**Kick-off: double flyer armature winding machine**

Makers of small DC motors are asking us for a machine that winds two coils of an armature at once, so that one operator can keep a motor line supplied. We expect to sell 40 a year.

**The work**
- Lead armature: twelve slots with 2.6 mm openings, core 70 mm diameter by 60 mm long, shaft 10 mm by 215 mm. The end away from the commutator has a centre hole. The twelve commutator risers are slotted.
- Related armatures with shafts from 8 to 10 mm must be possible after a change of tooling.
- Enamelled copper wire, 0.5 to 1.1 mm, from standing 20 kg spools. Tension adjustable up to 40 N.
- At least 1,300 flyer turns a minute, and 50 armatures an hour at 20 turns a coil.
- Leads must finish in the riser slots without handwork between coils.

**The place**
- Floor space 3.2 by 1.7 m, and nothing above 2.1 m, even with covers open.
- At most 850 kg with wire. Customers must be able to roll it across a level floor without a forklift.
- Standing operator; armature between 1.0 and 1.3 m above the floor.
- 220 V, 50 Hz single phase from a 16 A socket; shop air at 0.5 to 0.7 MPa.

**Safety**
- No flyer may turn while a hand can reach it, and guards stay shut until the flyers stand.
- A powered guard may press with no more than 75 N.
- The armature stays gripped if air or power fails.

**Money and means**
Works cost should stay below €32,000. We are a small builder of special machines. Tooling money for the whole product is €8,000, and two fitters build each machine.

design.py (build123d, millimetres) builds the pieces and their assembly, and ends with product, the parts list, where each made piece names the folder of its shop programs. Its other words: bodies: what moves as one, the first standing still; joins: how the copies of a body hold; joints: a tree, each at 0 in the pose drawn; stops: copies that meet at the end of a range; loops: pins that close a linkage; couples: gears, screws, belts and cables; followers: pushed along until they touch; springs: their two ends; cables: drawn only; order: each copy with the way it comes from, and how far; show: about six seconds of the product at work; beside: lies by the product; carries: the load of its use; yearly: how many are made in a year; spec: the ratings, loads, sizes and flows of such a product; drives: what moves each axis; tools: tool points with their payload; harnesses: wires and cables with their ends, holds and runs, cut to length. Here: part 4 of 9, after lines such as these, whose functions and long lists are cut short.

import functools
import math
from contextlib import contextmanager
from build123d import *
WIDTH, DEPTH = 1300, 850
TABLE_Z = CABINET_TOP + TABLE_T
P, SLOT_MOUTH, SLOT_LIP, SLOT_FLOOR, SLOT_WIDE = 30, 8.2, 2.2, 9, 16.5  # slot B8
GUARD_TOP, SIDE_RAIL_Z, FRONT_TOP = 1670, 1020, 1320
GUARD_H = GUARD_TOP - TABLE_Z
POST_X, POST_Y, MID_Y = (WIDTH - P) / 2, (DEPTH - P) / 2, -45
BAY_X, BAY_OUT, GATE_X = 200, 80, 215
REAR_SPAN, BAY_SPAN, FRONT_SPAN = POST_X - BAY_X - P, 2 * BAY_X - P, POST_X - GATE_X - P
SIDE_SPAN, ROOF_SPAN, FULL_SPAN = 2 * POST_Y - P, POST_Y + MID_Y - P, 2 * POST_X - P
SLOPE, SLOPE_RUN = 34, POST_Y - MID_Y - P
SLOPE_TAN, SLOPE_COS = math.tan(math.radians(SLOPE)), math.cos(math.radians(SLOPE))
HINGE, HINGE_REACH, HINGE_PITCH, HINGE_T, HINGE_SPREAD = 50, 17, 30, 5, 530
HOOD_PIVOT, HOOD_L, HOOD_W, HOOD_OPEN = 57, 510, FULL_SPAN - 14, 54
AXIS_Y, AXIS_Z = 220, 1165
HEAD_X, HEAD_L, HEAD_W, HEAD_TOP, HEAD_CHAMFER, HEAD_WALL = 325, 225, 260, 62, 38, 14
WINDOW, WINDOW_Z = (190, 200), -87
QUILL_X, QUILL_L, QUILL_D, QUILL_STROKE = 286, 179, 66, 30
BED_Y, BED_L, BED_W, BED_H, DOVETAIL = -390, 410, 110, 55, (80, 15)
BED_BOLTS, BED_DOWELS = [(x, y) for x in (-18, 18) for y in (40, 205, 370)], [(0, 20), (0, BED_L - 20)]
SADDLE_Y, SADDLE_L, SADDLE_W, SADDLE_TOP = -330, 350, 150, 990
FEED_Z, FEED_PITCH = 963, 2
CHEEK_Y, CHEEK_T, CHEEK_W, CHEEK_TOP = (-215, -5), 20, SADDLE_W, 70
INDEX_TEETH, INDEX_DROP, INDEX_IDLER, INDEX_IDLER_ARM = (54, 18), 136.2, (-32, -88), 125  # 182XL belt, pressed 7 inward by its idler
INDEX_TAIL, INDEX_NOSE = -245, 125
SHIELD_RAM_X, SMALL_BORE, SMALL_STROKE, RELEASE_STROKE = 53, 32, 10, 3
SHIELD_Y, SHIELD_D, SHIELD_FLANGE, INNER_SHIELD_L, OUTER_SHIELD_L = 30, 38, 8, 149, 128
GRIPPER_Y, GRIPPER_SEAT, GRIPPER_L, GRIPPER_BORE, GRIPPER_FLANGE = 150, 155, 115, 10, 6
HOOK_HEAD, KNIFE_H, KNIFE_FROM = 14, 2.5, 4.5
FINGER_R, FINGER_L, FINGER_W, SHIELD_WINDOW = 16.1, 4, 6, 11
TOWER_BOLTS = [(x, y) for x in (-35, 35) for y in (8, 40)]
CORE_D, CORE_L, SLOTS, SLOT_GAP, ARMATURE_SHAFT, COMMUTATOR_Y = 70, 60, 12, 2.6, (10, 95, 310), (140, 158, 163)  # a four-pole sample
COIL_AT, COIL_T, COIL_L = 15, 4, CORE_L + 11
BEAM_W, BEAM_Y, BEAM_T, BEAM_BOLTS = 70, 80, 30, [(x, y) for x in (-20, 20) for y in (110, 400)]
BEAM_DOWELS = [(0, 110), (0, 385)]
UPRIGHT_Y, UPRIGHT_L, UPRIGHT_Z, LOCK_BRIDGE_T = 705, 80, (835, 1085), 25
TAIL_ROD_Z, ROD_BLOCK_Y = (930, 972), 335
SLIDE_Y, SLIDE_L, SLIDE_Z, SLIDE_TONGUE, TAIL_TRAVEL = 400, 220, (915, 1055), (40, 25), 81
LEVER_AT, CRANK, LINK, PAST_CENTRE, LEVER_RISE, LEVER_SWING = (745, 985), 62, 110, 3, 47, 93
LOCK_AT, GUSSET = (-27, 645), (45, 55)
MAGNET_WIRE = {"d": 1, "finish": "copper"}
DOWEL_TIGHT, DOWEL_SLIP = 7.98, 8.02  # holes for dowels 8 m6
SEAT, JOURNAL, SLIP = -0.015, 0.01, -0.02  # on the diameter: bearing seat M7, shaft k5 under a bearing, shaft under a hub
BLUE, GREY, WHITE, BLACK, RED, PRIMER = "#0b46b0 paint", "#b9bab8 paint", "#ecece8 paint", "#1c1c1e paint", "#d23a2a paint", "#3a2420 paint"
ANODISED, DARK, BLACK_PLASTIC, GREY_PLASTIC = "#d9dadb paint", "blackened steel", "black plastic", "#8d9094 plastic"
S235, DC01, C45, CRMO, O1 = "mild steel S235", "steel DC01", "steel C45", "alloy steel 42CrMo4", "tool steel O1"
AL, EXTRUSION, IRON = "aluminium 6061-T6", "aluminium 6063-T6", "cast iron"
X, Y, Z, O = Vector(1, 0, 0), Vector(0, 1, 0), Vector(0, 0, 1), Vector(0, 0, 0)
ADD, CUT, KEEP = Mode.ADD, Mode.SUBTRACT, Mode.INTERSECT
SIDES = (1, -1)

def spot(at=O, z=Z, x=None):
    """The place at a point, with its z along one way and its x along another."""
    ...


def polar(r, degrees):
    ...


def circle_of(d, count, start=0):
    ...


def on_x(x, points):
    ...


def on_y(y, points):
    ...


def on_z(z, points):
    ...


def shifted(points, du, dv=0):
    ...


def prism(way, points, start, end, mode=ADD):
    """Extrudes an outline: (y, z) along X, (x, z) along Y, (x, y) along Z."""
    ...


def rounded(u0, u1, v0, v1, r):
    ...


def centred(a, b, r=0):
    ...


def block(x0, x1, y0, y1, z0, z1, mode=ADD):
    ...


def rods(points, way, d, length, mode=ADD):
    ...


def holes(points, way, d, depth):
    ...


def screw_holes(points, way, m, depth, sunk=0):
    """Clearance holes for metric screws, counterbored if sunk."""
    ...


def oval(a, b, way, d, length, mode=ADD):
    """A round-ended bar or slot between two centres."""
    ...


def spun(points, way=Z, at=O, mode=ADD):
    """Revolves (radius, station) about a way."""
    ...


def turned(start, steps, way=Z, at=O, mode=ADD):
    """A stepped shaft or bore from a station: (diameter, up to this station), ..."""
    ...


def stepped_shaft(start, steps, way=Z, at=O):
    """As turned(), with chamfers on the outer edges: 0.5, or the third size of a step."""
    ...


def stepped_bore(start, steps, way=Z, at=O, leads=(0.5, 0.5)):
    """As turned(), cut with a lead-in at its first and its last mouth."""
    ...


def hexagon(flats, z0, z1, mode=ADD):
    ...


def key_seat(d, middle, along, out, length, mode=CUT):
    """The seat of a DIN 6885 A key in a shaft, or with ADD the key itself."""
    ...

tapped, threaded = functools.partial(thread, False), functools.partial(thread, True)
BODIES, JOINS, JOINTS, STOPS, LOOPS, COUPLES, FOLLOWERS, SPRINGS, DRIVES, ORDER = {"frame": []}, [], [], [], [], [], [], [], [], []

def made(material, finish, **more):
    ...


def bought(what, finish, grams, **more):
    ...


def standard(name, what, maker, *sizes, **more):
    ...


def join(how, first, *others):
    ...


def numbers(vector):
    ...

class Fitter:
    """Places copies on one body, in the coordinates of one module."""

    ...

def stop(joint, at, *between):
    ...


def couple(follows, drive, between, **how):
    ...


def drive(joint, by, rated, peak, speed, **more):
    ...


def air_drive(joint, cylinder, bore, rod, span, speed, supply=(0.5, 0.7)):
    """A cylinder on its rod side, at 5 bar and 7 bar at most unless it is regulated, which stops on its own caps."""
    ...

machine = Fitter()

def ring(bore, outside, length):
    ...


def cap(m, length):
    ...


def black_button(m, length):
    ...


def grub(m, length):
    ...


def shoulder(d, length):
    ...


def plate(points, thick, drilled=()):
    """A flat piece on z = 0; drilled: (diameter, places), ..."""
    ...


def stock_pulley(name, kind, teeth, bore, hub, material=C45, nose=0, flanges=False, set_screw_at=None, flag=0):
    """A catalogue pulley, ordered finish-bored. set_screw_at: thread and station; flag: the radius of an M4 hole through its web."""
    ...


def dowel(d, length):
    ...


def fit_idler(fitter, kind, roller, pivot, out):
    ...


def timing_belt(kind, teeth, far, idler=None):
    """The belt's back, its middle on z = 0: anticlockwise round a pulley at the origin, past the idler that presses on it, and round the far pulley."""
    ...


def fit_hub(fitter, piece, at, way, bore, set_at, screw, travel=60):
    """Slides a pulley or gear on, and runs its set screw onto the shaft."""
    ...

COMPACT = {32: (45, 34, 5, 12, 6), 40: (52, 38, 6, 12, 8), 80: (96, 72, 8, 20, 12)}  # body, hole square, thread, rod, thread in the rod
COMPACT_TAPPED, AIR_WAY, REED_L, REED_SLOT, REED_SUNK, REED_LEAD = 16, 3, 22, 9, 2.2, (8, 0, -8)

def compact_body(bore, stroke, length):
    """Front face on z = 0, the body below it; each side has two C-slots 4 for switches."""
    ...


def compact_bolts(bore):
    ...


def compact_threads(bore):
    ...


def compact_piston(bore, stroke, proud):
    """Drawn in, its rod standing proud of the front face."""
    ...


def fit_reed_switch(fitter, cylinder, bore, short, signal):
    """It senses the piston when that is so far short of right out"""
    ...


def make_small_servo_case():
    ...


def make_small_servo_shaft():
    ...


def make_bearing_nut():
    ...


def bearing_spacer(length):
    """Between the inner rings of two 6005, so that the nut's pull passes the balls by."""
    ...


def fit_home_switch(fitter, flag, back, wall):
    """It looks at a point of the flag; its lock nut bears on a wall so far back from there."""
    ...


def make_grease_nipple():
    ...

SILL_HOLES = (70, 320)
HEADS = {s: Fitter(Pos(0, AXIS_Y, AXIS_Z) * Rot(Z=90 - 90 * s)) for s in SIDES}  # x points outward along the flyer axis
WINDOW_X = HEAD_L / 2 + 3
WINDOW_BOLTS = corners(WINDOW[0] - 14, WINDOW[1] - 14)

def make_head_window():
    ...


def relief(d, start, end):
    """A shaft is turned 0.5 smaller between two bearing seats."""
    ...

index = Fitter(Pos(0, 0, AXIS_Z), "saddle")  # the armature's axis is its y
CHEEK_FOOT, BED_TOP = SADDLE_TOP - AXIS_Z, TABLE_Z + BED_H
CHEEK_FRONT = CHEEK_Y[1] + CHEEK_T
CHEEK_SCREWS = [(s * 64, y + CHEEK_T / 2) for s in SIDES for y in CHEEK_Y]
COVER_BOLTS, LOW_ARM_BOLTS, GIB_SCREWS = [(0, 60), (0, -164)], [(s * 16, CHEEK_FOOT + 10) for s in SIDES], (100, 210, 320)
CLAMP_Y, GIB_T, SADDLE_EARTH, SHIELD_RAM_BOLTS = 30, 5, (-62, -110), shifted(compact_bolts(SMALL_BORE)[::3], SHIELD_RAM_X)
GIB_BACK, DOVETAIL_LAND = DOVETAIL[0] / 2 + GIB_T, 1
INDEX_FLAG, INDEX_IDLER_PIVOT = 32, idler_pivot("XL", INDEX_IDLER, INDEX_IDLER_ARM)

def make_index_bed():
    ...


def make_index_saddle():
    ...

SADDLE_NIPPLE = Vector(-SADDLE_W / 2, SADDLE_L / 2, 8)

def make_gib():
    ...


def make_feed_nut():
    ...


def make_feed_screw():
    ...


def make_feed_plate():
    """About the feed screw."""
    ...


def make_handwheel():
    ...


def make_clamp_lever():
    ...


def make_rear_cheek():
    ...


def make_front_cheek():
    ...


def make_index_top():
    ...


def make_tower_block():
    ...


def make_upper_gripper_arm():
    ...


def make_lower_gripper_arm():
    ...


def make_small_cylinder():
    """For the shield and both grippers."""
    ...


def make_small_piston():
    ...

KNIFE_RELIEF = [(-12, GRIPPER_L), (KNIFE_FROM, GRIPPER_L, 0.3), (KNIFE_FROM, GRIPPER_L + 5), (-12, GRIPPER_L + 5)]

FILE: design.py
@made(O1, DARK)
def make_gripper_tube():
    """The hook's head first shears the lead to the commutator on the bevelled lip toward +y, then clamps the flyer's end on the flat mouth."""
    size, lip = COMPACT[SMALL_BORE][0], HOOK_HEAD / 2 + 0.04
    with BuildPart() as part:
        prism(Z, centred(size, size, 5), 0, GRIPPER_FLANGE)
        spun([(0, 0), (12, 0), (12, GRIPPER_FLANGE), (11, GRIPPER_FLANGE, 0.9), (11, 70), (9, 74, 1), (9, GRIPPER_L),
              (lip + 0.3, GRIPPER_L + KNIFE_H), (lip, GRIPPER_L + KNIFE_H), (lip, GRIPPER_L), (0, GRIPPER_L)])
        prism(X, KNIFE_RELIEF, -12, 12, CUT)
        stepped_bore(0, [(GRIPPER_BORE, GRIPPER_L)], leads=(0, 0.3))
        screw_holes(on_z(0, compact_bolts(SMALL_BORE)), Z, 5, GRIPPER_FLANGE)
    return part.part


HOOK_D, HOOK_STEM, HOOK_THREAD = GRIPPER_BORE - 0.04, (-15, GRIPPER_L - 6), threaded(6, [Z * -25], Z, 8)


@made(O1, "steel", threads=HOOK_THREAD)
def make_gripper_hook():
    with BuildPart() as part:
        stepped_shaft(-25, [(6, -17, 0.75), (4.5, HOOK_STEM[0]), (HOOK_D, 0, 0)])
        spun([(0, 0), (HOOK_D / 2, 0), (HOOK_D / 2, HOOK_STEM[1]), (3, GRIPPER_L - 4), (3, GRIPPER_L + 0.2),
              (HOOK_HEAD / 2, GRIPPER_L + 0.2), (HOOK_HEAD / 2, GRIPPER_L + 2), (3, GRIPPER_L + 6), (0, GRIPPER_L + 6)])
    return part.part


COLLET_CONE = [(8, -16), (10.25, 0)]  # radius, from the spindle's nose: 8 degrees a side
COLLET_OUTSIDE = [(r - 0.02, z) for r, z in ((8, -50), *COLLET_CONE, (COLLET_CONE[1][0], 2))]
COLLET_ROOM, COLLET_PIN, COLLET_SLIT, COLLET_DEPTH = 52, -42, 1, ARMATURE_SHAFT[1] - INDEX_NOSE
INDEX_L, INDEX_SEATS = INDEX_NOSE - INDEX_TAIL, (CHEEK_Y[0] - INDEX_TAIL, CHEEK_FRONT - INDEX_TAIL)
INDEX_STEPS = [(25, 11, 1), (25 + SLIP, INDEX_SEATS[0]), (25 + JOURNAL, INDEX_SEATS[1]), (30, INDEX_L)]
INDEX_THREAD = threaded(25, [O], Z, 11, 1.5)


@made(CRMO, "steel", threads=INDEX_THREAD)
def make_index_spindle():
    """From the tail: KM 5 thread, keyed seat of the pulley, shaft seats 6005, and the nose with the collet's cone"""
    with BuildPart() as part:
        stepped_shaft(0, INDEX_STEPS)
        relief(25, INDEX_SEATS[0] + 14, INDEX_SEATS[1] - 14)
        spun([(0, 0), (5.25, 0), (5.25, INDEX_L - COLLET_ROOM), (8, INDEX_L - COLLET_ROOM), *[(r, INDEX_L + z) for r, z in COLLET_CONE], (0, INDEX_L)], mode=CUT)
        key_seat(25, Z * 20.5, Z, X, 16)
        holes([Z * (INDEX_L + COLLET_PIN)], X, 2.98, 15)
    return part.part


@made(C45, "steel")
def make_index_spacer():
    return bearing_spacer(INDEX_SEATS[1] - INDEX_SEATS[0] - 24)


@made(O1, "steel", threads=tapped(8, [Z * COLLET_OUTSIDE[0][1]], Z, 14))
def make_collet():
    """One of a set for shafts of 8 to 10; a pin in the spindle runs in its keyway"""
    (r, tail), (_, face) = COLLET_OUTSIDE[0], COLLET_OUTSIDE[-1]
    with BuildPart() as part:
        spun([(0, tail), *COLLET_OUTSIDE, (0, face)])
        turned(tail, [(8, tail + 14), (6.8, COLLET_DEPTH), (ARMATURE_SHAFT[0], face)], mode=CUT)
        oval((r, 0, tail), (r, 0, COLLET_PIN + 2), -X, 3.2, 1.5, CUT)
        block(-15, 15, -COLLET_SLIT / 2, COLLET_SLIT / 2, COLLET_DEPTH + 2, face, CUT)
        block(-COLLET_SLIT / 2, COLLET_SLIT / 2, -15, 15, COLLET_DEPTH + 2, face, CUT)
    return part.part


DRAW_END = INDEX_TAIL - 44
DRAW_L = INDEX_NOSE - 38 - DRAW_END
DRAW_THREADS = threaded(8, [O], Z, 7.5) + threaded(8, [Z * (DRAW_L - 9.5)], Z, 9.5)


@made(C45, "steel", threads=DRAW_THREADS)
def make_draw_bar():
    """Spring cap and collet are screwed up against its two shoulders"""
    with BuildPart() as part:
        stepped_shaft(0, [(8, 7.5, 1), (6, 10), (10, DRAW_L - 12), (6, DRAW_L - 9.5), (8, DRAW_L, 1)])
    return part.part


@made(C45, DARK, threads=tapped(8, [O], Z, 10))
def make_spring_cap():
    with BuildPart() as part:
        hexagon(24, 0, 10)
        holes([O], Z, 8, 10)
    return part.part


@bought("die spring ISO 10243 red, 25 x 12.5, 187 N/mm, free length 44", "#c8281e paint", 60, material="spring steel")
def make_collet_spring():
    """It shuts the collet with 1870 N, which holds 4 to 5 N m on a shaft of 10, and takes 2240 of the cylinder's 2510 N to open."""
    return ring(12.5, 24, INDEX_TAIL - DRAW_END - 10)


BRIDGE_Y, RELEASE_BORE, RELEASE_L, RELEASE_PORT = DRAW_END - 10, 80, 38, Vector(57, 30, -16)
RELEASE_CYLINDER = "flat air cylinder 80 x 3, single-acting, magnetic piston, with elbow fitting"


@bought(RELEASE_CYLINDER, "aluminium", 780, threads=compact_threads(RELEASE_BORE))
def make_release_cylinder():
    knee = Vector(RELEASE_PORT.X, RELEASE_PORT.Y, 8 - RELEASE_L)
    with BuildPart() as part:
        compact_body(RELEASE_BORE, RELEASE_STROKE, RELEASE_L)
        rods([knee + X * 5], -X, 11, 15)
        rods([RELEASE_PORT], -Z, 9, RELEASE_PORT.Z - knee.Z)
        holes([RELEASE_PORT, RELEASE_PORT - X * 38], -Z, AIR_WAY - 0.5, RELEASE_PORT.Z - knee.Z)
        holes([knee + X * 2], -X, AIR_WAY, 42)
    return part.part


@bought(RELEASE_CYLINDER, "chrome", 190)
def make_release_piston():
    return compact_piston(RELEASE_BORE, RELEASE_STROKE, DRAW_END - BRIDGE_Y - 1)


@made(S235, DARK)
def make_release_bridge():
    half = [(46, -46, 6), (46, -9, 6), (66, -9, 3), (66, 9, 3), (46, 9, 6), (46, 46, 6)]
    return plate(half + [(-u, -v, r) for u, v, r in half], 8, [(24, [(0, 0)]), (9, compact_bolts(RELEASE_BORE)), (6.6, [(59, 0), (-59, 0)])])


@made(C45, DARK)
def make_release_pillar():
    return ring(6.6, 14, CHEEK_Y[0] - BRIDGE_Y - 8)


INDEX_PULLEY = stock_pulley("Index pulley", "XL", INDEX_TEETH[0], 25, (46, 7), AL, nose=32, flag=INDEX_FLAG)
INDEX_MOTOR_PULLEY = stock_pulley("Index motor pulley", "XL", INDEX_TEETH[1], 14, (24, 17), AL, flanges=True, set_screw_at=(4, 13.5))


@bought("timing belt 182XL037", "black rubber", 11, material="rubber")
def make_index_belt():
    return timing_belt("XL", INDEX_TEETH, (0, -INDEX_DROP), INDEX_IDLER)


@made("PA12", "#262626 plastic")
def make_index_cover():
    """A deep round-topped hood over the release cylinder, shallow over the belt, with a round boss over the motor's pulley; its rim on y = 0."""
    deep, shallow, boss, r = CHEEK_Y[0] - BRIDGE_Y + RELEASE_L + 5, 28, 50, CHEEK_W / 2
    with BuildPart() as part:
        for w, mode in ((0, ADD), (3, CUT)):
            crown = [(r - w, r - w, r - w - 1), (w - r, r - w, r - w - 1)]
            prism(Y, crown + [(w - r, w - 78, 34 - w), (r - w, w - 78, 34 - w)], w - deep, 0, mode)
            prism(Y, [(r - w - 8, -20), (w + 8 - r, -20), (w - 60, CHEEK_FOOT + 2 + w, 20 - w), (60 - w, CHEEK_FOOT + 2 + w, 20 - w)], w - shallow, 0, mode)
            fillet(part.edges().filter_by_position(Axis.Y, w - deep - 0.1, w - deep + 0.1), 8 - w)
            spun([(0, 0), (36 - w, 0), (36 - w, boss - w, 4 - w), (0, boss - w)], -Y, Z * -INDEX_DROP, mode)
        for (x, z), depth in zip(COVER_BOLTS, (deep, boss)):
            rods([(x, 0, z)], -Y, 15, depth - 2)
            screw_holes([(x, -depth, z)], Y, 5, depth, depth - shallow)
        oval((0, 0, -38), (0, -14, -38), X, 18, r + 1, CUT)  # the hose's way out
    return part.part


@made(O1, "steel")
def make_inner_shield():
    """It bares one commutator bar on each side."""
    with BuildPart() as part:
        spun([(0, 0), (35, 0), (35, SHIELD_FLANGE), (SHIELD_D / 2 - 0.025, SHIELD_FLANGE, 0.9), (SHIELD_D / 2 - 0.025, INNER_SHIELD_L), (0, INNER_SHIELD_L)])
        turned(0, [(41, 2), (34, INNER_SHIELD_L)], mode=CUT)
        block(-20, 20, -FINGER_W / 2 - 0.5, FINGER_W / 2 + 0.5, INNER_SHIELD_L - SHIELD_WINDOW, INNER_SHIELD_L, CUT)
        screw_holes(on_z(SHIELD_FLANGE, circle_of(58, 4, 45)), -Z, 5, SHIELD_FLANGE)
    return part.part


@made(O1, "chrome")
def make_outer_shield():
    """Drawn back. Its two fingers reach in through the inner shield's windows; going forward, their ramps iron the leads down into the risers' slots."""
    root = OUTER_SHIELD_L - FINGER_L
    with BuildPart() as part:
        spun([(SHIELD_D / 2, 0), (21.99, 0), (21.99, OUTER_SHIELD_L - 6), (20.5, OUTER_SHIELD_L), (FINGER_R + 1.5, OUTER_SHIELD_L), (FINGER_R, root + 1.5), (FINGER_R, root + 0.5), (SHIELD_D / 2, root + 0.5)])
        for s in SIDES:
            block(-25, 25, s * FINGER_W / 2, s * 25, root, OUTER_SHIELD_L, CUT)
    return part.part


@made(C45, DARK)
def make_shield_yoke():
    with BuildPart() as part:
        add(plate([(-31, -31, 30), (20, -31, 20), (SHIELD_RAM_X + 10, -9, 6), (SHIELD_RAM_X + 10, 9, 6), (20, 31, 20), (-31, 31, 30)], 12, [(44, [(0, 0)]), (6.6, [(SHIELD_RAM_X, 0)])]))
        holes([Z * 6], -X, 5, 32)
    return part.part


@made(C45, "steel")
def make_shield_spacer():
    return ring(6.6, 10, SHIELD_Y - CHEEK_Y[1] - 5)


SAMPLE = "sample armature, 12 slots, core 70 x 60, shaft 10"


@bought(SAMPLE, "steel", 1250)
def make_armature_core():
    """The work: it sits between collet and live centre, and holds the sprung forms back while the flyers lay."""
    (d, y0, y1), slot = ARMATURE_SHAFT, [(16, 2), (31, 5.5), (33, SLOT_GAP / 2), (36, SLOT_GAP / 2)]
    with BuildPart() as part:
        with BuildSketch():
            Circle(CORE_D / 2)
            with PolarLocations(0, SLOTS, 180 / SLOTS):
                Polygon(*[(u, -v) for u, v in slot], *reversed(slot), align=None, mode=CUT)
        extrude(amount=CORE_L / 2, both=True)
        turned(y0 - AXIS_Y, [(d, y1 - AXIS_Y)])
        spun([(0, y1 - AXIS_Y - 4), (2.31, y1 - AXIS_Y), (0, y1 - AXIS_Y)], mode=CUT)
    return part.part


@bought(SAMPLE, "copper", 135, prop=True)
def make_commutator():
    """With the first pair of coils, whose leads lie in the risers of two opposite bars."""
    start, riser, end = (y - AXIS_Y for y in COMMUTATOR_Y)
    with BuildPart() as part:
        turned(start, [(28, riser), (32, end)])
        holes([Z * start], Z, ARMATURE_SHAFT[0], end - start)
        with PolarLocations(16, SLOTS):
            Box(2.6, 1.3, 200, mode=CUT)
        for x in (-COIL_AT, COIL_AT):
            for more, mode in ((COIL_T, ADD), (-COIL_T, CUT)):
                prism(X, centred(2 * COIL_AT + more, COIL_L + more, 5 + more / 2), x - COIL_T / 2, x + COIL_T / 2, mode)
            rods([(x, 0, riser)], Z, MAGNET_WIRE["d"], -riser - COIL_L / 2)
    return part.part


def fit_gripper(name, arm, at, up, way):
    g = index.within(spot(Y * GRIPPER_Y + up * GRIPPER_SEAT, -up))
    with index.aside(name, way):
        index.put(arm, at)
        cylinder = g.unit(make_small_cylinder, make_small_piston, Z * -20, -Z, body=name)
        fit_reed_switch(g, cylinder[0], SMALL_BORE, SMALL_STROKE, f"{name} shut")
        g.put(make_gripper_tube, spot(O, Z, X * -up.Z), Z)
        g.screws(cap(5, 40), on_z(GRIPPER_FLANGE, compact_bolts(SMALL_BORE)), -Z)
        g.on(name).put(make_gripper_hook, O, Z, 150)
    g.joint(name, "slide", name, Z * 50, Z, (0, SMALL_STROKE))
    air_drive(name, cylinder, SMALL_BORE, COMPACT[SMALL_BORE][3], (0, SMALL_STROKE), 100)

def build_indexer():
    m, i, feed = machine, index, machine.on("feed screw").within(Pos(0, BED_Y, FEED_Z))
    spindle, collet, shield = (i.on(name) for name in ("index", "collet", "shield"))
    saddle = m.on("saddle").within(Pos(0, SADDLE_Y, BED_TOP))
    join("press", "Table-1", *m.each(dowel(8, 28), on_z(TABLE_Z - 15, shifted(BED_DOWELS, 0, BED_Y)), Z))
    m.put(make_index_bed, (0, BED_Y, TABLE_Z), Z)
    m.screws(cap(8, 60), on_z(BED_TOP + DOVETAIL[1] - 25, shifted(BED_BOLTS, 0, BED_Y)), -Z)
    with m.aside("saddle", -Y, BED_L + 20):
        saddle.put(make_index_saddle)
        saddle.put(make_grease_nipple, spot(SADDLE_NIPPLE, -X), -X)
        gib = saddle.put(make_gib, O, -Z)
        saddle.screws(grub(8, 30), [(GIB_BACK + 28, y, 8) for y in GIB_SCREWS], -X)
        cheeks = [i.put(piece, Y * y, Z) for piece, y in zip((make_rear_cheek, make_front_cheek), CHEEK_Y)]
        saddle.screws(cap(8, 60), on_z(10, shifted(CHEEK_SCREWS, 0, -SADDLE_Y)), Z)
        nut = saddle.put(make_feed_nut, Z * (FEED_Z - BED_TOP), -Y)
        saddle.screws(cap(5, 20), [(s * 20, -8, FEED_Z - BED_TOP) for s in SIDES], Y)
    screw = feed.put(make_feed_screw, spot(O, Y), -Y, 100)
    m.put(make_feed_plate, (0, BED_Y, FEED_Z), -Y)
    m.screws(cap(8, 20), [(s * 36, BED_Y - 7, TABLE_Z + 36) for s in SIDES], Y)
    feed.key(12, Y * -28, Y, X, 16)
    fit_hub(feed, make_handwheel, spot(Y * -15.1, -Y), -Y, 12 + SLIP, 7, (5, 8))
    lever = saddle.on("saddle clamp").put(make_clamp_lever, spot((GIB_BACK, CLAMP_Y, 8), X), X)
    front = i.bearing("6005", Y * CHEEK_FRONT, -Y, Y, "index")
    shaft = spindle.put(make_index_spindle, spot(Y * INDEX_TAIL, Y), Y, 280)
    spindle.put(make_index_spacer, spot(Y * (CHEEK_Y[0] + 12), Y), -Y, 260)
    for (outer, inner), cheek in zip((i.bearing("6005", Y * CHEEK_Y[0], Y, -Y, "index", 50), front), cheeks):
        join("press", outer, cheek)
        join("press", inner, shaft)
    join("press", spindle.put(dowel(3, 8), spot((6.8, INDEX_NOSE + COLLET_PIN, 0), X), X), shaft)
    spindle.key(25, Y * (INDEX_TAIL + 20.5), Y, X, 16)
    with i.aside("index pulley", -Y):
        driven = spindle.put(INDEX_PULLEY, spot(Y * CHEEK_Y[0], -Y))
        spindle.screws(cap(4, 6), [(0, CHEEK_Y[0] - 7, -INDEX_FLAG)], -Y)  # the flag for the home switch
    fit_home_switch(i, (INDEX_FLAG, CHEEK_Y[0] - 3, 0), Y, CHEEK_T + 3)
    spindle.put(make_bearing_nut, spot(Y * (CHEEK_Y[0] - 20), -Y), -Y)
    with i.aside("collet", Y, 440):
        jaws = collet.put(make_collet, spot(Y * INDEX_NOSE, Y))
        collet.put(make_draw_bar, spot(Y * DRAW_END, Y), -Y)
    spring = spindle.put(make_collet_spring, spot(Y * (DRAW_END + 10), Y), -Y)
    pad = collet.put(make_spring_cap, spot(Y * DRAW_END, Y), -Y)
    flange = Vector(0, CHEEK_Y[0] + CHEEK_T, -INDEX_DROP)
    servo = i.step([i.place(make_small_servo_case, spot(flange, -Y, Z)), i.on("index motor").place(make_small_servo_shaft, spot(flange, -Y))], Y, 40)
    i.screws(cap(5, 20), [flange + Vector(x, 7, z) for x, z in circle_of(70, 4, 45)], -Y, Y * 115)
    driver = fit_hub(i.on("index motor"), INDEX_MOTOR_PULLEY, spot(flange - Y * 10, -Y), -Y, 14, 13.5, (4, 5))
    belt = i.put(make_index_belt, spot(Y * (CHEEK_Y[0] - 13.5), -Y), in_place="wound")
    fit_idler(i, "XL", *on_y(CHEEK_Y[0], [INDEX_IDLER, *INDEX_IDLER_PIVOT]), -Y)
    with i.aside("release cylinder", -Y):
        i.put(make_release_bridge, spot(Y * BRIDGE_Y, Y))
        release = i.unit(make_release_cylinder, make_release_piston, spot(Y * BRIDGE_Y, Y), -Y, body="release")
        fit_reed_switch(i, release[0], RELEASE_BORE, 0, "collet open")
        i.screws(cap(8, 20), on_y(BRIDGE_Y + 8, compact_bolts(RELEASE_BORE)), -Y)
        i.each(make_release_pillar, [spot((s * 59, BRIDGE_Y + 8, 0), Y) for s in SIDES], Y)
    i.screws(cap(6, 100), [(s * 59, BRIDGE_Y, 0) for s in SIDES], Y)
    ram = i.unit(make_small_cylinder, make_small_piston, spot((SHIELD_RAM_X, CHEEK_Y[1], 0), Y), -Y, body="shield")
    fit_reed_switch(i, ram[0], SMALL_BORE, SMALL_STROKE, "shield back")
    i.screws(cap(5, 30), on_y(CHEEK_FRONT, SHIELD_RAM_BOLTS), -Y, Y * 10)
    i.put(make_inner_shield, spot(Y * CHEEK_FRONT, Y), Y, 130)
    i.screws(cap(5, 20), on_y(CHEEK_FRONT + 8, circle_of(58, 4, 45)), -Y)
    shield.put(make_shield_spacer, spot((SHIELD_RAM_X, CHEEK_Y[1] + 5, 0), Y), Y)
    with i.aside("outer shield", [Y * 137, Z * 150]):
        shield.put(make_outer_shield, spot(Y * SHIELD_Y, Y))
        fit_hub(shield, make_shield_yoke, spot(Y * SHIELD_Y, Y), -Y, 44, 6, (5, 8))
    shield.screws(cap(6, 50), [(SHIELD_RAM_X, SHIELD_Y + 12, 0)], -Y)
    fit_gripper("lower gripper", make_lower_gripper_arm, (0, CHEEK_FRONT, CHEEK_FOOT), -Z, [X * 120, Y * -250])
    i.screws(cap(8, 35), on_y(CHEEK_Y[1], LOW_ARM_BOLTS), Y)
    i.put(make_index_top, (0, CHEEK_Y[0], CHEEK_TOP), Z)
    i.screws(cap(8, 20), on_z(CHEEK_TOP + 6.5, CHEEK_SCREWS), -Z)
    i.put(make_tower_block, Z * (CHEEK_TOP + 15), Z)
    fit_gripper("upper gripper", make_upper_gripper_arm, Z * GRIPPER_SEAT, Z, [Z * 120])
    i.screws(cap(8, 120), on_z(GRIPPER_SEAT + 36, TOWER_BOLTS), -Z)
    collet.unit(make_armature_core, make_commutator, spot(Y * AXIS_Y, Y), Y, 80)
    m.joint("feed screw", "hinge", "feed screw", (0, BED_Y - 7, FEED_Z), Y, (0, 3600), after={"saddle clamp": 90, "right quill": QUILL_STROKE, "left quill": QUILL_STROKE}, holds_by=[screw, nut])
    m.joint("saddle", "slide", "saddle", (0, SADDLE_Y + SADDLE_L / 2, BED_TOP), Y, (-20, 0), holds_by=[lever, gib])
    saddle.joint("saddle clamp", "screw", "saddle clamp", (GIB_BACK + 15, CLAMP_Y, 8), X, (0, 90), pitch=1.25)
    i.joint("index", "hinge", "index", Y * (CHEEK_FRONT - 6), Y)
    i.joint("index motor", "hinge", "index motor", flange, Y)
    i.joint("release", "slide", "release", Y * BRIDGE_Y, Y, (0, RELEASE_STROKE), after={"tail lock": 180, "tail lever": LEVER_SWING})
    spindle.joint("collet", "slide", "collet", Y * (INDEX_NOSE - 30), Y, (0, 2))
    i.joint("shield", "slide", "shield", Y * 100, Y, (0, SMALL_STROKE))
    stop("saddle clamp", 0, lever, gib)
    stop("collet", 0, jaws, shaft)
    couple("saddle", "feed screw", [nut, screw], ratio=-FEED_PITCH / 360)
    couple("index motor", "index", [driver, driven], belt=belt)
    FOLLOWERS.append({"joint": "collet", "between": [pad, release[1]], "toward": -1})
    SPRINGS.append({"copy": spring, "from": ["collet", i.point(Y * (DRAW_END + 10))], "to": ["index", i.point(Y * INDEX_TAIL)]})
    torque = 1.27 * INDEX_TEETH[0] / INDEX_TEETH[1] * 0.95
    drive("index", servo, round(torque, 1), round(3 * torque, 1), 1800)
    air_drive("release", release, RELEASE_BORE, 0, (0, RELEASE_STROKE), 30)
    air_drive("shield", ram, SMALL_BORE, COMPACT[SMALL_BORE][3], (0, SMALL_STROKE), 100)


def fit_covers():
    for s, h in HEADS.items():
        face = Vector(HEAD_X + WINDOW_X, -s * HEAD_W / 2, WINDOW_Z)
        h.put(make_head_window, spot(face, Y * -s, X * s), Z, WINDOW[1])
        h.screws(black_button(4, 12), [face + Vector(x, -4 * s, z) for x, z in WINDOW_BOLTS], Y * s)
    index.put(make_index_cover, Y * CHEEK_Y[0], [Y * -124, Z * 300])
    for bolt in on_y(CHEEK_Y[0] - 28, COVER_BOLTS):
        index.screws(cap(5, 40), [bolt], Y, Y * -101 if bolt[2] > 0 else Y * -25, X * -100)


# ======================================================================================================================
# Tailstock: a lever and toggle link push a live centre onto the armature's free end. It opens 81; the shaft leaves the shield after 69
# ======================================================================================================================
TAIL_X = -BEAM_W / 2
BUSH_Y = (SLIDE_Y, SLIDE_Y + SLIDE_L - 30)
BUSH_BOLTS = [(y + dy, sum(TAIL_ROD_Z) / 2) for y in BUSH_Y for dy in (8, 22)]
TAIL_HEAD_BOLTS, TAIL_HEAD_END = (SLIDE_Y + 30, SLIDE_Y + 100), 115
CRANK_PIN = Vector(0, *LEVER_AT) + Vector(0, *polar(CRANK, 180 - PAST_CENTRE))
SLIDE_PIN = Vector(0, CRANK_PIN.Y - math.sqrt(LINK ** 2 - (CRANK_PIN.Z - LEVER_AT[1]) ** 2), LEVER_AT[1])
LEVER_STOPS = [Vector(TAIL_X, *LEVER_AT) + Vector(0, *polar(22, a)) + Vector(0, *polar(16, a + t)) for a, t in ((180 - PAST_CENTRE, -90), (180 - PAST_CENTRE + LEVER_SWING, 90))]
START_Z, CENTRE_Y, CENTRE_ROD_L, ROD_SOCKET, STICK_X, STICK_L = 924, ARMATURE_SHAFT[2] + 36, 170, 16.01, 24, 208
ROD_BLOCK_BOLTS, LOCK_BRIDGE_BOLTS = [(s * 25, 12.5) for s in SIDES], [(0, 18), (0, 58)]
TAIL_HEAD_W, TAIL_HEAD_TOP, TAIL_HEAD_ROUND = 26, 16, 10


@made(AL, "aluminium")
def make_tail_beam():
    edge, long = DEPTH / 2 + 2 - BEAM_Y, UPRIGHT_Y - BEAM_Y
    with BuildPart() as part:
        prism(X, [(0, 0), (edge, 0), (edge, -18), (long, -18), (long, BEAM_T), (0, BEAM_T)], TAIL_X, -TAIL_X)
        screw_holes(on_z(BEAM_T, shifted(BEAM_BOLTS, 0, -BEAM_Y)), -Z, 8, BEAM_T, 10)
        holes(on_z(0, shifted(BEAM_DOWELS, 0, -BEAM_Y)), Z, DOWEL_SLIP, 16)
        holes([(s * 20, long, 6) for s in SIDES], -Y, 10, 30)
        holes(on_z(BEAM_T, shifted(ROD_BLOCK_BOLTS, 0, ROD_BLOCK_Y - BEAM_Y)), -Z, 6, 20)
    return part.part


@made(AL, ANODISED)
def make_tail_upright():
    """Its foot at the origin; a gusset beside the slide bears the lock bridge."""
    z0, high = UPRIGHT_Z[0], UPRIGHT_Z[1] - LOCK_BRIDGE_T - UPRIGHT_Z[0]
    here = Vector(0, UPRIGHT_Y, z0)
    with BuildPart() as part:
        prism(X, [(0, 22), (30, 0), (UPRIGHT_L, 0), (UPRIGHT_L, high), (0, high)], TAIL_X, -TAIL_X)
        prism(X, [(10, high), (-GUSSET[0], high), (-GUSSET[0], high - 3), (0, high - GUSSET[1], 12), (0, high - GUSSET[1] - 10), (10, high - GUSSET[1] - 10)], TAIL_X + 20, -TAIL_X)
        prism(X, rounded(-20, SLIDE_TONGUE[0] + 8, SLIDE_Z[1] - SLIDE_TONGUE[1] - 4 - z0, high + 20, 8.5), TAIL_X, TAIL_X + 17, CUT)  # room for the slide's tongue
        holes([(0, 0, z - z0) for z in TAIL_ROD_Z], Y, ROD_SOCKET, 20)
        screw_holes([(s * 20, UPRIGHT_L, TABLE_Z + 6 - z0) for s in SIDES], -Y, 10, UPRIGHT_L, 30)
        holes([(0, UPRIGHT_L, START_Z + s * 40 - z0) for s in SIDES], -Y, 4, 14)
        holes([Vector(TAIL_X, *LEVER_AT) - here], X, 10, 19)
        holes([p - here for p in LEVER_STOPS], X, DOWEL_TIGHT, 14)
        holes(on_z(high, LOCK_BRIDGE_BOLTS), -Z, 8, 24)
    return part.part


@made(AL, ANODISED)
def make_lock_bridge():
    """On the upright; it reaches over the slide and carries the lock screw."""
    with BuildPart() as part:
        prism(X, [(-105, 0), (UPRIGHT_L, 0), (UPRIGHT_L, LOCK_BRIDGE_T, 6), (-105, LOCK_BRIDGE_T)], TAIL_X, -TAIL_X)
        screw_holes(on_z(LOCK_BRIDGE_T, LOCK_BRIDGE_BOLTS), -Z, 8, LOCK_BRIDGE_T, 9)
        holes([(LOCK_AT[0], LOCK_AT[1] - UPRIGHT_Y, 0)], Z, 8, LOCK_BRIDGE_T)
    return part.part


@made(AL, BLACK)
def make_rod_block():
    foot = TABLE_Z + BEAM_T
    with BuildPart() as part:
        prism(Y, [(-32, 0), (32, 0), (32, 14), (14, 14, 5.5), (14, 80, 10), (-14, 80, 10), (-14, 14, 5.5), (-32, 14)], 0, 25)
        holes([(0, 25, z - foot) for z in TAIL_ROD_Z], -Y, ROD_SOCKET, 20)
        screw_holes(on_z(0, ROD_BLOCK_BOLTS), Z, 6, 15)
    return part.part


@made("hardened shaft steel", "chrome")
def make_tail_guide_rod():
    return ring(0, 16, UPRIGHT_Y + 20 - ROD_BLOCK_Y - 5)


@made("bronze CuSn12", "aluminium")
def make_tail_bush_block():
    half = (TAIL_ROD_Z[1] - TAIL_ROD_Z[0]) / 2
    with BuildPart() as part:
        prism(Y, [(TAIL_X + 16, -half - 15), (15, -half - 15, 14), (15, half + 15, 14), (TAIL_X + 16, half + 15)], 0, 30)
        holes([Z * s * half for s in SIDES], Y, 16.03, 30)
        holes([(TAIL_X + 16, y, 0) for y in (8, 22)], X, 6, 18)
    return part.part


@made(S235, DARK)
def make_tail_slide():
    """The lock screw bears on the tongue at its back."""
    z0, high, end = SLIDE_Z[0], SLIDE_Z[1] - SLIDE_Z[0], SLIDE_L + SLIDE_TONGUE[0]
    with BuildPart() as part:
        prism(X, [(0, 0), (SLIDE_L, 0), (SLIDE_L, high - SLIDE_TONGUE[1], 7), (end, high - SLIDE_TONGUE[1]), (end, high), (0, high)], 0, 16)
        screw_holes(on_x(0, shifted(BUSH_BOLTS, -SLIDE_Y, -z0)), X, 6, 16, 7)
        holes([SLIDE_PIN - Vector(0, SLIDE_Y, z0)], X, 6, 16)
        holes([(8, y - SLIDE_Y, high) for y in TAIL_HEAD_BOLTS], -Z, 8, 22)
    return part.part


@made(AL, "aluminium")
def make_tail_head():
    """About the armature's axis: a round-topped neck on a foot that reaches over to the slide."""
    foot, half = SLIDE_Z[1] - AXIS_Z, TAIL_HEAD_W / 2
    with BuildPart() as part:
        prism(Y, [(TAIL_X, foot), (20, foot), (20, foot + 24), (half, foot + 24), (half, TAIL_HEAD_TOP, TAIL_HEAD_ROUND), (-half, TAIL_HEAD_TOP, TAIL_HEAD_ROUND), (-half, foot + 24), (TAIL_X, foot + 24)], 10, TAIL_HEAD_END)
        prism(X, [(10, foot), (TAIL_HEAD_END, foot), (TAIL_HEAD_END, foot + 24), (101, foot + 24, 9), (70, 0), (70, TAIL_HEAD_TOP), (10, TAIL_HEAD_TOP)], TAIL_X, 20, KEEP)
        holes([Y * 10], Y, 16, 100)
        holes([Y * 40], Z, 6, TAIL_HEAD_TOP)
        screw_holes([(TAIL_X + 8, y - SLIDE_Y, foot) for y in TAIL_HEAD_BOLTS], Z, 8, 24)
    return part.part


@made(C45, "chrome")
def make_centre_rod():
    with BuildPart() as part:
        stepped_shaft(0, [(16 + SLIP, CENTRE_ROD_L, 1)])
        holes([O], Z, 8, 20)
    return part.part


LIVE_CENTRE = "miniature live centre 22, 60 degrees, M8 shank"


@bought(LIVE_CENTRE, DARK, 55, threads=threaded(8, [O], Z, 12))
def make_live_centre():
    with BuildPart() as part:
        turned(-24, [(22, 0), (8, 12)])
        holes([Z * -24], Z, 10.1, 16)
    return part.part


@bought(LIVE_CENTRE, "steel", 15)
def make_centre_point():
    with BuildPart() as part:
        spun([(0, -39.85), (5, -31.2), (5, -8), (0, -8)])
    return part.part


@made(C45, "chrome", threads=tapped(10, [Vector(0, *polar(8, LEVER_RISE)) + X * -STICK_X], Vector(0, *polar(1, LEVER_RISE)), 12))
def make_lever_hub():
    out, crank = Vector(0, *polar(1, LEVER_RISE)), CRANK_PIN - Vector(0, *LEVER_AT)
    with BuildPart() as part:
        with BuildSketch(Plane(X * -10.2, x_dir=crank, z_dir=-X)) as web:
            Circle(20)
            with Locations((CRANK / 2, 0)):
                SlotCenterToCenter(CRANK, 24)
            fillet(web.vertices().filter_by_position(Axis.X, 15, 17), 4)
        extrude(amount=8)
        turned(0.1, [(20, 10.2), (40, 34.9)], -X)
        holes([O], -X, 12, 35)
        holes([crank], -X, 6, 30)
        holes([X * -STICK_X], out, 10, 21)
    return part.part


STICK_THREADS = threaded(10, [Z * 9], Z, 8) + threaded(10, [Z * (STICK_L + 3)], Z, 13)


@made(C45, "chrome", threads=STICK_THREADS)
def make_lever_stick():
    with BuildPart() as part:
        stepped_shaft(9, [(10, 17, 1.1), (7.8, 20), (14, STICK_L), (7.8, STICK_L + 3), (10, STICK_L + 16, 1.1)])
    return part.part


@bought("ball knob DIN 319, 45, M10", BLACK_PLASTIC, 60, threads=tapped(10, [O], Z, 20))
def make_ball_knob():
    with BuildPart() as part:
        with Locations(Z * 20):
            Sphere(22.5)
        block(-25, 25, -25, 25, -5, 0, CUT)
        holes([O], Z, 10, 20)
    return part.part


@made(C45, DARK)
def make_toggle_link():
    with BuildPart() as part:
        oval(O, X * LINK, Z, 20, 9.8)
        holes([O, X * LINK], Z, 8, 10)
        holes([O], Z, 13, 6.1)
    return part.part


@bought("knurled grip screw 42, M8 x 45", BLACK_PLASTIC, 70, threads=threaded(8, [O], Z, 45))
def make_lock_knob():
    with BuildPart() as part:
        spun([(0, 0), (4, 0), (4, 45), (13, 45), (13, 56), (21, 62), (21, 92, 6), (0, 92)])
        holes(on_z(58, circle_of(46, 10)), Z, 7, 40)
    return part.part


START_BOX = "start button box with a lit yellow button, 24 V"


@bought(START_BOX, BLACK_PLASTIC, 140)
def make_start_box():
    with BuildPart() as part:
        prism(Y, centred(62, 104, 9), 0, 50)
        fillet(part.faces().sort_by(Axis.Y)[-1].edges(), 4)
        screw_holes([(0, 50, s * 40) for s in SIDES], -Y, 4, 50, 40)
        holes([(0, 50, -14)], -Y, 16, 12)
    return part.part


@bought(START_BOX, "#f2e04a plastic", 8)
def make_start_button():
    with BuildPart() as part:
        spun([(0, 38), (7.95, 38), (7.95, 57, 3), (0, 57)], Y, Z * -14)
    return part.part


def build_tailstock():
    m, slide, lever = machine, machine.on("tail slide"), machine.on("tail lever")
    pivot, out = Vector(TAIL_X, *LEVER_AT), Vector(0, *polar(1, LEVER_RISE))
    m.put(make_rod_block, (0, ROD_BLOCK_Y, TABLE_Z + BEAM_T), Z)
    m.screws(cap(6, 25), on_z(TABLE_Z + BEAM_T + 14, shifted(ROD_BLOCK_BOLTS, 0, ROD_BLOCK_Y)), -Z)
    m.each(make_tail_guide_rod, [spot((0, ROD_BLOCK_Y + 5, z), Y) for z in TAIL_ROD_Z], Y)
    with m.aside("tail slide", Y, 350):
        web = slide.put(make_tail_slide, (TAIL_X, SLIDE_Y, SLIDE_Z[0]))
        slide.each(make_tail_bush_block, [(0, y, sum(TAIL_ROD_Z) / 2) for y in BUSH_Y], X)
        slide.screws(cap(6, 20), on_x(TAIL_X + 7, BUSH_BOLTS), X)
        slide.put(make_tail_head, (0, SLIDE_Y, AXIS_Z), Z)
        slide.screws(cap(8, 35), [(TAIL_X + 8, y, SLIDE_Z[1] + 24) for y in TAIL_HEAD_BOLTS], -Z)
        slide.put(make_centre_rod, spot((0, CENTRE_Y, AXIS_Z), Y), -Y, 130)
        slide.screws(grub(6, 6), [(0, SLIDE_Y + 40, AXIS_Z + 13.99)], -Z)
        slide.unit(make_live_centre, make_centre_point, spot((0, CENTRE_Y, AXIS_Z), Y), -Y)
    upright = m.put(make_tail_upright, (0, UPRIGHT_Y, UPRIGHT_Z[0]), Y, 130)
    m.screws(cap(10, 70), [(s * 20, UPRIGHT_Y + UPRIGHT_L - 30, TABLE_Z + 6) for s in SIDES], -Y)
    pins = m.each(dowel(8, 28), [spot(p + X * 12, -X) for p in LEVER_STOPS], -X)
    join("press", upright, *pins)
    with m.aside("tail lever", -X):
        hub = lever.put(make_lever_hub, pivot)
        m.on("toggle link").put(make_toggle_link, spot(CRANK_PIN + X * (TAIL_X - 0.2), -X, SLIDE_PIN - CRANK_PIN), X)
        lever.screws(shoulder(8, 4), [CRANK_PIN + X * (TAIL_X - 6.2)], -X)
        lever.put(make_lever_stick, spot(pivot - X * STICK_X, out), out)
        lever.put(make_ball_knob, spot(pivot - X * STICK_X + out * STICK_L, out), out)
    m.screws(shoulder(12, 35), [pivot - X * 35], X)
    slide.screws(shoulder(8, 10), [SLIDE_PIN + X * (TAIL_X - 10)], X)
    m.put(make_lock_bridge, (0, UPRIGHT_Y, UPRIGHT_Z[1] - LOCK_BRIDGE_T), Z)
    m.screws(cap(8, 35), on_z(UPRIGHT_Z[1] - 9, shifted(LOCK_BRIDGE_BOLTS, 0, UPRIGHT_Y)), -Z)
    knob = m.on("tail lock").put(make_lock_knob, (*LOCK_AT, SLIDE_Z[1]), Z)
    m.unit(make_start_box, make_start_button, (0, UPRIGHT_Y + UPRIGHT_L, START_Z), Y)
    m.screws(cap(4, 16), [(0, UPRIGHT_Y + UPRIGHT_L + 10, START_Z + s * 40) for s in SIDES], -Y)
    m.joint("tail lock", "screw", "tail lock", (*LOCK_AT, UPRIGHT_Z[1] - 12), Z, (0, 360), pitch=1.25)
    m.joint("tail lever", "hinge", "tail lever", pivot - X * 17, X, (0, LEVER_SWING), after={"tail lock": 180}, holds_by=[knob, web])
    lever.joint("toggle link", "hinge", "toggle link", CRANK_PIN + X * (TAIL_X - 8), X)
    m.joint("tail slide", "slide", "tail slide", (0, SLIDE_Y + 15, TAIL_ROD_Z[0]), Y, (-0.15, TAIL_TRAVEL))
    LOOPS.append({"between": ["toggle link", "tail slide"], "at": numbers(SLIDE_PIN + X * (TAIL_X - 5)), "axis": numbers(X)})
    stop("tail lock", 0, knob, web)
    for at, pin in zip((0, LEVER_SWING), pins):
        stop("tail lever", at, hub, pin)


def fit_tail_beam():
    join("press", "Table-1", *machine.each(dowel(8, 28), on_z(TABLE_Z - 15, BEAM_DOWELS), Z))
    machine.put(make_tail_beam, (0, BEAM_Y, TABLE_Z), Z)
    machine.screws(cap(8, 35), on_z(TABLE_Z + BEAM_T - 10, BEAM_BOLTS), -Z)


# ======================================================================================================================
# Guard: a frame of 30 x 30 profile with a bay, three glazed doors, a hood on gas struts and two air-driven shutters
# ======================================================================================================================
KNEE_Z = GUARD_TOP - SLOPE_RUN * SLOPE_TAN
MID_POST_H, GATE_H = GUARD_TOP - SIDE_RAIL_Z - P / 2, FRONT_TOP - TABLE_Z
KNEE_HOLES = (0, 42, 78)
slope = Fitter(Pos(0, MID_Y + P / 2, GUARD_TOP) * Rot(X=-SLOPE))  # y runs down the top of the sloping rails
hood = slope.within(Pos(0, HOOD_PIVOT, HINGE_T) * Rot(X=HOOD_OPEN) * Pos(0, HINGE_REACH - P / 2, -HINGE_T)).on("hood")


@functools.cache
def profile_section():
    """30 x 30 with four B8 slots and a core for M8."""
    face, lip, floor, mouth, wide = P / 2, P / 2 - SLOT_LIP, P / 2 - SLOT_FLOOR, SLOT_MOUTH / 2, SLOT_WIDE / 2
    half = [(face, mouth), (lip, mouth), (lip, wide), (floor + 4.5, wide), (floor, wide - 4.5)]
    with BuildSketch(mode=Mode.PRIVATE) as sketch:
        RectangleRounded(P, P, 2)
        with PolarLocations(0, 4):
            Polygon(*half, *[(u, -v) for u, v in reversed(half)], align=None, mode=CUT)
        Circle(3.4, mode=CUT)
    return sketch.sketch


def profile(length, tapped_ends=0, key_x=(), key_y=(), bolted=()):
    """Along z. key_x, key_y: holes for the key that tightens a crossing rail's screw; bolted: counterbored from +x."""
    with BuildPart() as part:
        extrude(profile_section(), length, dir=Z)
        for end, way in ((0, Z), (length, -Z))[:tapped_ends]:
            holes([Z * end], way, 8, 24)
        for way, places in ((X, key_x), (Y, key_y)):
            if places:
                holes([Z * z - way * P / 2 for z in places], way, 7, P)
        if bolted:
            screw_holes([(P / 2, 0, z) for z in bolted], -X, 6, P, 12.5)
    return part.part


def both_ends(length):
    return P / 2, length - P / 2


@made(EXTRUSION, ANODISED)
def make_corner_post():
    return profile(GUARD_H, 0, both_ends(GUARD_H), (SIDE_RAIL_Z - TABLE_Z, GUARD_H - P / 2))


@made(EXTRUSION, ANODISED)
def make_bay_post():
    return profile(GUARD_H, 0, both_ends(GUARD_H), both_ends(GUARD_H))


@made(EXTRUSION, ANODISED)
def make_middle_post():
    return profile(MID_POST_H, 1, [MID_POST_H - P / 2], [MID_POST_H - P / 2])


@made(EXTRUSION, ANODISED)
def make_front_post():
    high = KNEE_Z - TABLE_Z
    with BuildPart() as part:
        add(profile(high, 0, both_ends(GATE_H), [SIDE_RAIL_Z - TABLE_Z]))
        prism(X, [(-P / 2, high), (P / 2, high - P * SLOPE_TAN), (P / 2, high)], -P, P, CUT)
    return part.part


@made(EXTRUSION, ANODISED)
def make_gate_post():
    return profile(GATE_H, 0, both_ends(GATE_H))


@made(EXTRUSION, ANODISED)
def make_rear_sill():
    return profile(REAR_SPAN, 2, bolted=SILL_HOLES)


@made(EXTRUSION, ANODISED)
def make_rear_rail():
    return profile(REAR_SPAN, 2)


@made(EXTRUSION, ANODISED)
def make_front_sill():
    return profile(FRONT_SPAN, 2, bolted=SILL_HOLES)


@made(EXTRUSION, ANODISED)
def make_front_rail():
    return profile(FRONT_SPAN, 2)


@made(EXTRUSION, ANODISED)
def make_bay_rail():
    return profile(BAY_SPAN, 2)


@made(EXTRUSION, ANODISED)
def make_bay_tie():
    return profile(BAY_OUT - P, 2)


@made(EXTRUSION, ANODISED)
def make_side_rail():
    return profile(SIDE_SPAN, 2, key_y=[ROOF_SPAN + P / 2])


@made(EXTRUSION, ANODISED)
def make_roof_rail():
    return profile(ROOF_SPAN, 2)


@made(EXTRUSION, ANODISED)
def make_cross_beam():
    return profile(FULL_SPAN, 2)


@made(EXTRUSION, ANODISED)
def make_sloping_rail():
    """Both ends are mitred to stand upright against the posts."""
    long, lean = SLOPE_RUN / SLOPE_COS, P * SLOPE_TAN
    with BuildPart() as part:
        add(profile(long + lean, 0, [HOOD_PIVOT - HINGE_REACH]))
        prism(X, [(-P / 2, 0), (P / 2, lean), (P / 2, 0)], -P, P, CUT)
        prism(X, [(-P / 2, long), (P / 2, long + lean), (-P / 2, long + lean)], -P, P, CUT)
    return part.part


@made(EXTRUSION, ANODISED)
def make_hood_stile():
    return profile(HOOD_L, 0, both_ends(HOOD_L))


@made(EXTRUSION, ANODISED)
def make_hood_rail():
    return profile(HOOD_W - 2 * P, 2)


def slot_cover(length):
    """Along z, its face on x = 0, its barbed legs toward -x."""
    mouth = SLOT_MOUTH / 2
    half = [(0, mouth), (-SLOT_LIP, mouth), (-SLOT_LIP, mouth + 0.4), (-4.5, mouth - 0.4), (-4.5, mouth - 0.8), (-0.8, mouth - 0.8)]
    return plate(half + [(u, -v) for u, v in reversed(half)], length)


def cover_slot(fitter, member, start, along, out, length):
    """start lies on the member's axis."""
    piece = standard(f"Slot cover {length:.0f}", f"cover strip for slot 8, cut to {length:.0f}", slot_cover, length, finish=BLACK_PLASTIC, material="PVC", flexible=True)
    join("snap", fitter.put(piece, spot(Vector(start) + out * P / 2, along, out), out, 10), member)


@bought("hammer nut M5 for slot B8, with spring clip", "zinc steel", 3, material=S235, threads=tapped(5, [(0, 0, -0.6)], -Z, 5.6))
def make_slot_nut():
    """The clip's two tongues stand on the slot's floor and press the nut against the lips, so that it stays where it is put."""
    with BuildPart() as part:
        spun([(2.5, -0.6), (3.9, -0.6), (3.9, -SLOT_LIP), (7.7, -SLOT_LIP), (7.7, -4.6), (6.1, -6.2), (2.5, -6.2)])
        block(-3.9, 3.9, -8, 8, -7, 0, KEEP)
        for s in SIDES:
            block(-1.5, 1.5, s * 3, s * 3.4, -SLOT_FLOOR, -6.2)
    return part.part
